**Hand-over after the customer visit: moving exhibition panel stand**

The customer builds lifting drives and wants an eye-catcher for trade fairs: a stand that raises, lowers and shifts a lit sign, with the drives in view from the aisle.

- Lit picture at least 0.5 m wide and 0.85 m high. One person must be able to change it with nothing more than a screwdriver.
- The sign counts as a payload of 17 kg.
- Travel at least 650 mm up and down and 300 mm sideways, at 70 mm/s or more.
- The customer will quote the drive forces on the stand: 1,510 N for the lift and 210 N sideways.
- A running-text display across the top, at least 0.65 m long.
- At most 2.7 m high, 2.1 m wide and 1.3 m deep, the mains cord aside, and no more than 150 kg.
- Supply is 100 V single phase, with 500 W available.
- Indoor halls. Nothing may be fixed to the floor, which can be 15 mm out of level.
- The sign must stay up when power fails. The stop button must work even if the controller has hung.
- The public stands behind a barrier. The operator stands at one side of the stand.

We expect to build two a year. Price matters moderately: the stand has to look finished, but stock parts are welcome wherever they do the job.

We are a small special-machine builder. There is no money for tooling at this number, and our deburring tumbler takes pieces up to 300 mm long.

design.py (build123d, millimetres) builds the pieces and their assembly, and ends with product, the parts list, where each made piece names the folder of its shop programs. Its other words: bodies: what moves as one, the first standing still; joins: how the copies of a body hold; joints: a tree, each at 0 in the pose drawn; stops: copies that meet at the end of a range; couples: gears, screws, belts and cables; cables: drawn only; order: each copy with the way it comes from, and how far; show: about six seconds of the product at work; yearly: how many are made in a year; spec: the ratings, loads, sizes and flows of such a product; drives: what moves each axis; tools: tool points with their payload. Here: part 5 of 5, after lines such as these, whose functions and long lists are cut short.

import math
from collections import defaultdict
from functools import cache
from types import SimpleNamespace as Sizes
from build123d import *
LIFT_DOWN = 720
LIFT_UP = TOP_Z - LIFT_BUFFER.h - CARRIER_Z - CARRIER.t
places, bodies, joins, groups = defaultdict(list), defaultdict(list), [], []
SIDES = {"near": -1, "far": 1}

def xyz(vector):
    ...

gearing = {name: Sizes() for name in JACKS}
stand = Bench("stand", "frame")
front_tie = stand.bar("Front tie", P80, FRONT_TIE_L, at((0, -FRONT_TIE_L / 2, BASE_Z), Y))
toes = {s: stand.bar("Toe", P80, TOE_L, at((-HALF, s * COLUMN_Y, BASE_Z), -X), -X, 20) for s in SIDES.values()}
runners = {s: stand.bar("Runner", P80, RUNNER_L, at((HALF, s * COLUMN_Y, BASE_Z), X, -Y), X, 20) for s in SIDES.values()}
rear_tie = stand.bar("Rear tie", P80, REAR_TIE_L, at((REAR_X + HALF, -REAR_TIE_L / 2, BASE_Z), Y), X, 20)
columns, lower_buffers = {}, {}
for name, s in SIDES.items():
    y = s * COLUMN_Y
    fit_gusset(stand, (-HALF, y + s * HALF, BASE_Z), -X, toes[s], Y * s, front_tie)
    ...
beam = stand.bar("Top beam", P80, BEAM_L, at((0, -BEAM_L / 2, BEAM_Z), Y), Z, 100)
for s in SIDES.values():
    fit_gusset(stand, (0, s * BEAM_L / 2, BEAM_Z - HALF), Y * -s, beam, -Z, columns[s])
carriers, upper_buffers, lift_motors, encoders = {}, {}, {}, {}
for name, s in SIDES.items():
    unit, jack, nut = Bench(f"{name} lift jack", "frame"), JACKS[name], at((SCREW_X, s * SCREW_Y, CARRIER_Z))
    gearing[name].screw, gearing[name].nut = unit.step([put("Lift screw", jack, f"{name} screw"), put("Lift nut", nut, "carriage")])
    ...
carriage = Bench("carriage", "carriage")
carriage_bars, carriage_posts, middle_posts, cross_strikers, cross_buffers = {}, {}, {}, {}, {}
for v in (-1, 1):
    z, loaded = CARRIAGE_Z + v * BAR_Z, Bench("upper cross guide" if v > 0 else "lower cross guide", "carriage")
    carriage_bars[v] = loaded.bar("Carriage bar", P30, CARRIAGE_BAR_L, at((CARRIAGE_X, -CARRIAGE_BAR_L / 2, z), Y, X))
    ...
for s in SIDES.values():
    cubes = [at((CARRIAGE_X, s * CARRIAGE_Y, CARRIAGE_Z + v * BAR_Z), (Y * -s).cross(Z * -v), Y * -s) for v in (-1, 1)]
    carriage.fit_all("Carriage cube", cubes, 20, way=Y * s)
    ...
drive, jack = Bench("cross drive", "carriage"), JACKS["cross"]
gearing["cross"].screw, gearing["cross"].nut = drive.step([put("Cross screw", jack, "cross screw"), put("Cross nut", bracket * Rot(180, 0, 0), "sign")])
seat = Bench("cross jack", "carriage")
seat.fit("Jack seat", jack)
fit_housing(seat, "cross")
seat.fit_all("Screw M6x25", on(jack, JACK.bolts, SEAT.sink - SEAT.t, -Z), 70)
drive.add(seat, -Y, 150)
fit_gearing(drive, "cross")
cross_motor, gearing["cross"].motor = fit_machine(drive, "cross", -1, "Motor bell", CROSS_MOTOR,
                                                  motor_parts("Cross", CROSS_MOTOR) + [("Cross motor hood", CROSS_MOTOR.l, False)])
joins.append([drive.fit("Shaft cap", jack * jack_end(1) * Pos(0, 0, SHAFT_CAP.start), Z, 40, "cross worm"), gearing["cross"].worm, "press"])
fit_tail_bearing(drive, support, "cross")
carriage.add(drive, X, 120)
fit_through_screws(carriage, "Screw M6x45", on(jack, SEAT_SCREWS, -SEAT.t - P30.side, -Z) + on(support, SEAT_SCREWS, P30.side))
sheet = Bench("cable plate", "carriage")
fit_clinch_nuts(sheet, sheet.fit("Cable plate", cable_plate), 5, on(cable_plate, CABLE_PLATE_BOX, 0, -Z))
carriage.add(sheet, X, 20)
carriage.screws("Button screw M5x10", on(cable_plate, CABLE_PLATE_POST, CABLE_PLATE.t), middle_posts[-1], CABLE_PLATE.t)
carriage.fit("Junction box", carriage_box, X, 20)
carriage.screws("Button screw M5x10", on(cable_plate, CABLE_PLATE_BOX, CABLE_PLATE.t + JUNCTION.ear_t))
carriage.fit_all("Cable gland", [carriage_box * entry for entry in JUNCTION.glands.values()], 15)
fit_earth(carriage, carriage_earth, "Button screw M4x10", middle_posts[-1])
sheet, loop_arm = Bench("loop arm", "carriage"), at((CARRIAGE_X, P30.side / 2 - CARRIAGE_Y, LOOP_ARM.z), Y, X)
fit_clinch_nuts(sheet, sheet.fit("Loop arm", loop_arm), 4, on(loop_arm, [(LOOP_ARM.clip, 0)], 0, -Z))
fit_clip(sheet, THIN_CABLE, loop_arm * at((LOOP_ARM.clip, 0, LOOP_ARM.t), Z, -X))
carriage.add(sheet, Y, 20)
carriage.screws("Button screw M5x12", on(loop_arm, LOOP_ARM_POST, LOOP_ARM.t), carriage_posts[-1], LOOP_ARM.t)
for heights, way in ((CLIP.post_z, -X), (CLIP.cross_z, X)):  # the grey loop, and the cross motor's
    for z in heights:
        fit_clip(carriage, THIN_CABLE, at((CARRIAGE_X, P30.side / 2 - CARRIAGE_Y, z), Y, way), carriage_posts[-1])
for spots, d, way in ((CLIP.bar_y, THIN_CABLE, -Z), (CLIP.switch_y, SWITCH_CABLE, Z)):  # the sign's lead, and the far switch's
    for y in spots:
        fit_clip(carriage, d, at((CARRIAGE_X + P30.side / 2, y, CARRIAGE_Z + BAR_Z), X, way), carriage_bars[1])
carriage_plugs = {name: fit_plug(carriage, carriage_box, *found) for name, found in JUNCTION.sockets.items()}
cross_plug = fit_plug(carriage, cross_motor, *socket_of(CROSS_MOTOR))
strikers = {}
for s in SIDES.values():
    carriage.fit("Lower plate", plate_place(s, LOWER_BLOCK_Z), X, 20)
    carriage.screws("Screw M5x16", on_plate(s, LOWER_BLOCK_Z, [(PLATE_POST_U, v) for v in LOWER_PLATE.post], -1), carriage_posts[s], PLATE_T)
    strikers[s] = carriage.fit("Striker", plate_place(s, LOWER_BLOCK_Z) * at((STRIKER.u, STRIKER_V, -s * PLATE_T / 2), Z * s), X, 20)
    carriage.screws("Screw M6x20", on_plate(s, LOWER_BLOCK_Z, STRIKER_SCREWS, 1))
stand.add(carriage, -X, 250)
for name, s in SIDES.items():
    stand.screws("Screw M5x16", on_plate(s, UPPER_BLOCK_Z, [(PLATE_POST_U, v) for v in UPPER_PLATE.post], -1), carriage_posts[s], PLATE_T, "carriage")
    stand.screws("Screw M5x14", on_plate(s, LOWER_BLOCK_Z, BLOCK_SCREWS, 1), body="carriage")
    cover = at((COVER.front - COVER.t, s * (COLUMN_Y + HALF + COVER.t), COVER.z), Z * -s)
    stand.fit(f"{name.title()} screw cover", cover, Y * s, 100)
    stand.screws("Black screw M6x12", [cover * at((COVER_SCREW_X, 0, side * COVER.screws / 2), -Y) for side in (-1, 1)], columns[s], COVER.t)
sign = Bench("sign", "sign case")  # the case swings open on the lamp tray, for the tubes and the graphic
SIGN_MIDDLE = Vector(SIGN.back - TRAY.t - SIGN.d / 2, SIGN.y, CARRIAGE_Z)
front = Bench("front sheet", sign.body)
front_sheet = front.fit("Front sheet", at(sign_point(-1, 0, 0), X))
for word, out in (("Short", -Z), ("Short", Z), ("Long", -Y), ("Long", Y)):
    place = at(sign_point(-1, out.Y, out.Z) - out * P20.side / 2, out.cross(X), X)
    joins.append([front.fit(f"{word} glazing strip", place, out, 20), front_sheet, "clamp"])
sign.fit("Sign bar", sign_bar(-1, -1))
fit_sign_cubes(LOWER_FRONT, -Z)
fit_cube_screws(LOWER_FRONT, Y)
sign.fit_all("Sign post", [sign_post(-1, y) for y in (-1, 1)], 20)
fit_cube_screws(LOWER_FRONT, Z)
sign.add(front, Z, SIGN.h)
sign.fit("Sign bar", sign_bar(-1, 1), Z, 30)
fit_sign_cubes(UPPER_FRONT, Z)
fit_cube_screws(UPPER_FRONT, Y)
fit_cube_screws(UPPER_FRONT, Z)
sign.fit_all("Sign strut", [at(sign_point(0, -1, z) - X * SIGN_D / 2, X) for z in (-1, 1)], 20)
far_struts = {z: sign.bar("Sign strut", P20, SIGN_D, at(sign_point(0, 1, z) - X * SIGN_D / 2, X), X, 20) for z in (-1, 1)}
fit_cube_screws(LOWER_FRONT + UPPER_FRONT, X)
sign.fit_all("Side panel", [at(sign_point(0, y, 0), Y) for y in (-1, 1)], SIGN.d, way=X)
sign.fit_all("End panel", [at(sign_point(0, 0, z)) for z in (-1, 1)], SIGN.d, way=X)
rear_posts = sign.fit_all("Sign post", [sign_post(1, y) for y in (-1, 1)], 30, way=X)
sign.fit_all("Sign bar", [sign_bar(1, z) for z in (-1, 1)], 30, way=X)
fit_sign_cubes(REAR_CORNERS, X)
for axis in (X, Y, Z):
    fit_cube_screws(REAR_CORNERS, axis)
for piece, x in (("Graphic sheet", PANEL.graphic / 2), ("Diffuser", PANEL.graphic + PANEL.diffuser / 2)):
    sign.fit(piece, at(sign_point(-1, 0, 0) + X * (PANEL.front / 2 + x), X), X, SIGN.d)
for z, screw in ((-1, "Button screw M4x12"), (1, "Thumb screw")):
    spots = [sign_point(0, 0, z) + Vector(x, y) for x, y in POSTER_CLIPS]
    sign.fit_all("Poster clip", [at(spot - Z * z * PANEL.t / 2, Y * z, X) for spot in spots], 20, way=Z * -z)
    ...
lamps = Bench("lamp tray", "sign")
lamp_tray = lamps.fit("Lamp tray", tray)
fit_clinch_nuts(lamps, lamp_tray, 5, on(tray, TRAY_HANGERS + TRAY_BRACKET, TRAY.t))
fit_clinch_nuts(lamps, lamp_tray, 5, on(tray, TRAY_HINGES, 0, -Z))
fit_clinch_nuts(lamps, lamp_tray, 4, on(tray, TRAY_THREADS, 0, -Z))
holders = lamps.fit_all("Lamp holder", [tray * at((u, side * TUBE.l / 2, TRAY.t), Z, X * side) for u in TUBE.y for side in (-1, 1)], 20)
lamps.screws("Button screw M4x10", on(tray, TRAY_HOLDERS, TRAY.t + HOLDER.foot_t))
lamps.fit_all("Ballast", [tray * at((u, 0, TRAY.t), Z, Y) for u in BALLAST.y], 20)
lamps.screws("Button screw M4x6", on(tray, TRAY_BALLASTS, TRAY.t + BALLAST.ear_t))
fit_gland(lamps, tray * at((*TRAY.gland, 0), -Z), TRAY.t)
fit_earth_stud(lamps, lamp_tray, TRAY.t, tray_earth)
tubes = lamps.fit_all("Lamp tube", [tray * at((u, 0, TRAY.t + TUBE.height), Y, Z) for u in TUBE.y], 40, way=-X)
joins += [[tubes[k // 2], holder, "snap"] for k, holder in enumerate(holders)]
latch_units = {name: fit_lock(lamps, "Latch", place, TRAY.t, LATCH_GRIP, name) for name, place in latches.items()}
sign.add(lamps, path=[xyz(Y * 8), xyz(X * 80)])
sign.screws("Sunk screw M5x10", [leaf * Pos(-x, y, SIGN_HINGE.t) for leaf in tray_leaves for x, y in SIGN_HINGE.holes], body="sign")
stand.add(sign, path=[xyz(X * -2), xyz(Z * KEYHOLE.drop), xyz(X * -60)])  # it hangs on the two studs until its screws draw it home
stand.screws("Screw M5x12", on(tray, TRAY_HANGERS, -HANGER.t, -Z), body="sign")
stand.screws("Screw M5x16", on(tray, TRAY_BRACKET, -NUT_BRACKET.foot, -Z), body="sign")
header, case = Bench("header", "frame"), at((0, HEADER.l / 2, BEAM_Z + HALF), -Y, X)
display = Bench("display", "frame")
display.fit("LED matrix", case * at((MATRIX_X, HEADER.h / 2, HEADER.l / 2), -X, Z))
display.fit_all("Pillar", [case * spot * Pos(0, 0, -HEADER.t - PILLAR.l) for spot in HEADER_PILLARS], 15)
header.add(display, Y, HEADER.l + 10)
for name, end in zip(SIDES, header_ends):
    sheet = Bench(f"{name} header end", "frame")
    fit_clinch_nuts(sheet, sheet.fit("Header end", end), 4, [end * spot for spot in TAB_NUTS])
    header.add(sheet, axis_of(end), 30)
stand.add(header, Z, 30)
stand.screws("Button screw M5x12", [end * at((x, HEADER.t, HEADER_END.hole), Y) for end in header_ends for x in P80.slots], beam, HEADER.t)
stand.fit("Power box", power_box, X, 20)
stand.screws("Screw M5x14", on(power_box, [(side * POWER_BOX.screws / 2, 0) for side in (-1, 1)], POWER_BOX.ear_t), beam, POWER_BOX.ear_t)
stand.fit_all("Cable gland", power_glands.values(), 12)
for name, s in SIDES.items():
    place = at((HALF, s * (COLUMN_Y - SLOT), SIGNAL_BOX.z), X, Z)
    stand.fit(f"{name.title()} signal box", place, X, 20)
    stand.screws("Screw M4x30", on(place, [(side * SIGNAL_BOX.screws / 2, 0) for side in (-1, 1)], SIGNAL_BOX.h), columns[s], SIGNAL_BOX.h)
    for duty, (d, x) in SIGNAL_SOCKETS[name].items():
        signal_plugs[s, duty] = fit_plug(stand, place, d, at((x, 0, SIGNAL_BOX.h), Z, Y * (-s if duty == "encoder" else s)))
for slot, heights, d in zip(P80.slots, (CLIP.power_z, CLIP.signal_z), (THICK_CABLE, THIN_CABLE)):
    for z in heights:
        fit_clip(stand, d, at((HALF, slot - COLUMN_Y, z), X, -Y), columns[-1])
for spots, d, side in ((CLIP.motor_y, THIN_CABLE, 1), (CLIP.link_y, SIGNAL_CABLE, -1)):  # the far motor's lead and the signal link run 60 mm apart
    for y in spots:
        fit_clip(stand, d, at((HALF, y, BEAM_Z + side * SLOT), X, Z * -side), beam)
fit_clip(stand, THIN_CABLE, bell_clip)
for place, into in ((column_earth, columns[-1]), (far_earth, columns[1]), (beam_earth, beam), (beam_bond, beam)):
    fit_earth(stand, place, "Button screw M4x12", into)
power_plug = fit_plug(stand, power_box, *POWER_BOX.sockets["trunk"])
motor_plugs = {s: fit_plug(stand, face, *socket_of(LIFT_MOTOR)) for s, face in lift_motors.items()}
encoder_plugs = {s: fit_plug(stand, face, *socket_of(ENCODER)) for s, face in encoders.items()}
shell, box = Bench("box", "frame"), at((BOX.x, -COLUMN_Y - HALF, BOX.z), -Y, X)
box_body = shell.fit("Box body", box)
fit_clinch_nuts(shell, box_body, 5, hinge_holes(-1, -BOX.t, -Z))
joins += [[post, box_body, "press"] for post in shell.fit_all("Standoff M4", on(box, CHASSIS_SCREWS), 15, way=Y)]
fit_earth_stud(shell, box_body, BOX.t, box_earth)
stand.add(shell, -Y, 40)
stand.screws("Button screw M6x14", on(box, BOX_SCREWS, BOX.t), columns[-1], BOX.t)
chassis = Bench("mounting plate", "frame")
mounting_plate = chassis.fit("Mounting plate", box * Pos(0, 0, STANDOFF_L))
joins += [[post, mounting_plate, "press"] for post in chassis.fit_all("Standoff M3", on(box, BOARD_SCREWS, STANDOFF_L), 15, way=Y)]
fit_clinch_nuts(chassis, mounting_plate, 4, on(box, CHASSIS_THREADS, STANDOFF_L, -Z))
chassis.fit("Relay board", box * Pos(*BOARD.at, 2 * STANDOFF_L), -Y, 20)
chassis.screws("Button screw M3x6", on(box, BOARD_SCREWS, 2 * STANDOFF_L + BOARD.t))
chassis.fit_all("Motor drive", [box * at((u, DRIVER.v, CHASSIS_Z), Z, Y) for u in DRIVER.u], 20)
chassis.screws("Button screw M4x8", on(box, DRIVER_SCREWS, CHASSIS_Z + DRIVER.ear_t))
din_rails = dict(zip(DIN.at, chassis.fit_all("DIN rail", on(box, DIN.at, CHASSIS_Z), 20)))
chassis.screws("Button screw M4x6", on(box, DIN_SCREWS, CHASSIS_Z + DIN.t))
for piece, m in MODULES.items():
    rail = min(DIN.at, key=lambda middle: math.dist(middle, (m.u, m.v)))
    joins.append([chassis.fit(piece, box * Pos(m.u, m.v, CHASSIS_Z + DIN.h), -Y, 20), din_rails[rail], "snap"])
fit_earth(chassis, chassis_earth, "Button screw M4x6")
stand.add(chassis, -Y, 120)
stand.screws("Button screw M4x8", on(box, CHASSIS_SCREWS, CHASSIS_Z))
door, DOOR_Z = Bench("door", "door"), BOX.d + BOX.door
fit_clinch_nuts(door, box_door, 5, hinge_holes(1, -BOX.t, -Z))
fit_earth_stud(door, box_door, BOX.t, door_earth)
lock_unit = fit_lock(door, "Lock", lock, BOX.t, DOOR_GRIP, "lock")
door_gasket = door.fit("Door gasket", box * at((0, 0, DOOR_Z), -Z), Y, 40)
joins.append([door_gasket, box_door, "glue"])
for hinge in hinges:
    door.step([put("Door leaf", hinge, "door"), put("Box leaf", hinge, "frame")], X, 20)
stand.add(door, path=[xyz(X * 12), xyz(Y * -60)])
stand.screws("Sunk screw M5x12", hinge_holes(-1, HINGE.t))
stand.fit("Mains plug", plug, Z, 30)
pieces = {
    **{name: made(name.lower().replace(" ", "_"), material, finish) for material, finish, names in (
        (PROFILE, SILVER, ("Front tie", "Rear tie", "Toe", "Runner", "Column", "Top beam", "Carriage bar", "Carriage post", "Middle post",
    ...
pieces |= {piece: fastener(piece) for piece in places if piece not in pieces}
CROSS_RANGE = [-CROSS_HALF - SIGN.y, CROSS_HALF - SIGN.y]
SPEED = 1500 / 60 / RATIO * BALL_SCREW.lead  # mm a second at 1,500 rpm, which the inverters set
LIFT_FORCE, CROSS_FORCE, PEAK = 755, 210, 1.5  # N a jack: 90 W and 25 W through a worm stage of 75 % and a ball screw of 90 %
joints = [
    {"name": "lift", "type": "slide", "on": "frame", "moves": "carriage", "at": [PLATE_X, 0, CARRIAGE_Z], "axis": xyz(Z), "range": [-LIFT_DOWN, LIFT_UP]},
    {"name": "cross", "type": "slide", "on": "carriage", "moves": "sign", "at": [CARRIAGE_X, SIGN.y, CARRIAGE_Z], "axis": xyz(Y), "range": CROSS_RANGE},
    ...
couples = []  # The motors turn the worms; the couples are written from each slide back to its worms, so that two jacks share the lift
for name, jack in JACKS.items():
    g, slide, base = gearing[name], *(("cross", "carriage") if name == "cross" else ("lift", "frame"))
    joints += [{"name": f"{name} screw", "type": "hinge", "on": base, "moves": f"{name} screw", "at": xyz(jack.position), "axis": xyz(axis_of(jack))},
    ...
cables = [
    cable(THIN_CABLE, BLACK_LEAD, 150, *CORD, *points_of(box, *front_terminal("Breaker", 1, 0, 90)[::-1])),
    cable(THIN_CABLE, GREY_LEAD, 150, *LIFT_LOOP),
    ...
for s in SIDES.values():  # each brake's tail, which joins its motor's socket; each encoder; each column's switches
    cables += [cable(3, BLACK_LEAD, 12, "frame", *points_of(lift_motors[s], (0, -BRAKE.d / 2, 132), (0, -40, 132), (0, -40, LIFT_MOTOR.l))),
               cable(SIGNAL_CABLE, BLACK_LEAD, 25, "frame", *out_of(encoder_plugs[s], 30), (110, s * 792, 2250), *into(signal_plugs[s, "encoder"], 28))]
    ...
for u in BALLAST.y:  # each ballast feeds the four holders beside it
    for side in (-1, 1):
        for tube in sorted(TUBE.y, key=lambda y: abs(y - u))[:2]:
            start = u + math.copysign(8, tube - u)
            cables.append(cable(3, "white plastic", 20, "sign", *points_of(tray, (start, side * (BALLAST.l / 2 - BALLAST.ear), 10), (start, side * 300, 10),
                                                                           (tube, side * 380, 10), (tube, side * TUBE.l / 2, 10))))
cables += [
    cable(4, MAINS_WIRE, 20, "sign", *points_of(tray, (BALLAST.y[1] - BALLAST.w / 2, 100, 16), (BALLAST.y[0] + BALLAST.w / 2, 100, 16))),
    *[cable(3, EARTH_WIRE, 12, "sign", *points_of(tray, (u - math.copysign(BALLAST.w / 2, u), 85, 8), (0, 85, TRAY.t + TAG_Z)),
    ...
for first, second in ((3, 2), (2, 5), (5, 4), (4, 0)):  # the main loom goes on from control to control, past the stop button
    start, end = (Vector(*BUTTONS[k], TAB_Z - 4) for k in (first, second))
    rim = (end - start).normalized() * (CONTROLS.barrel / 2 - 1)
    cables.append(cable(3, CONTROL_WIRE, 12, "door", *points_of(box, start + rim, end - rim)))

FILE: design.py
product = {
    "name": "Movable exhibition panel stand",
    "yearly": 2,
    "pieces": pieces,
    "bodies": dict(bodies),
    "joins": joins,
    "joints": joints,
    "couples": couples,
    "stops": [*[{"joint": "lift", "at": -LIFT_DOWN, "between": [strikers[s], lower_buffers[s]]} for s in SIDES.values()],
              *[{"joint": "lift", "at": LIFT_UP, "between": [carriers[s], upper_buffers[s]]} for s in SIDES.values()],
              *[{"joint": "cross", "at": CROSS_RANGE[k], "between": [cross_strikers[s], cross_buffers[s]]} for k, s in enumerate(SIDES.values())],
              {"joint": "door", "at": 0, "between": [door_gasket, box_body]},
              {"joint": "door", "at": 180, "between": ["Door leaf-1", "Box leaf-1"]},
              {"joint": "sign case", "at": 0, "between": [rear_posts[0], lamp_tray]},
              {"joint": "sign case", "at": 90, "between": ["Case leaf-1", "Tray leaf-1"]}],
    "drives": [{"joint": "lift", "by": gearing["near"].motor[:2], "rated": LIFT_FORCE, "peak": PEAK * LIFT_FORCE, "speed": SPEED, "brake": True},
               {"joint": "lift", "by": gearing["far"].motor[:2], "rated": LIFT_FORCE, "peak": PEAK * LIFT_FORCE, "speed": SPEED, "brake": True},
               {"joint": "cross", "by": gearing["cross"].motor[:2], "rated": CROSS_FORCE, "peak": PEAK * CROSS_FORCE, "speed": SPEED, "brake": False}],
    "tools": [{"on": lamp_tray, "at": xyz(SIGN_MIDDLE), "payload_kg": 17}],
    "cables": cables,
    "order": groups + stand.steps,
    "show": [{"light": True, "seconds": 0.3}, {"move": {"lift": -LIFT_DOWN + 20}, "seconds": 1.8}, {"move": {"cross": CROSS_RANGE[1] - 30}, "seconds": 1},
             {"move": {"lift": 0, "cross": CROSS_RANGE[0] + 30}, "seconds": 2}, {"move": {"cross": 0}, "seconds": 0.7}],
    "spec": {"grams": 137000, "volts": 100, "watts": 500,
             "loads": [{"joint": "lift", "newtons": 2 * LIFT_FORCE}, {"joint": "cross", "newtons": CROSS_FORCE}]},
}
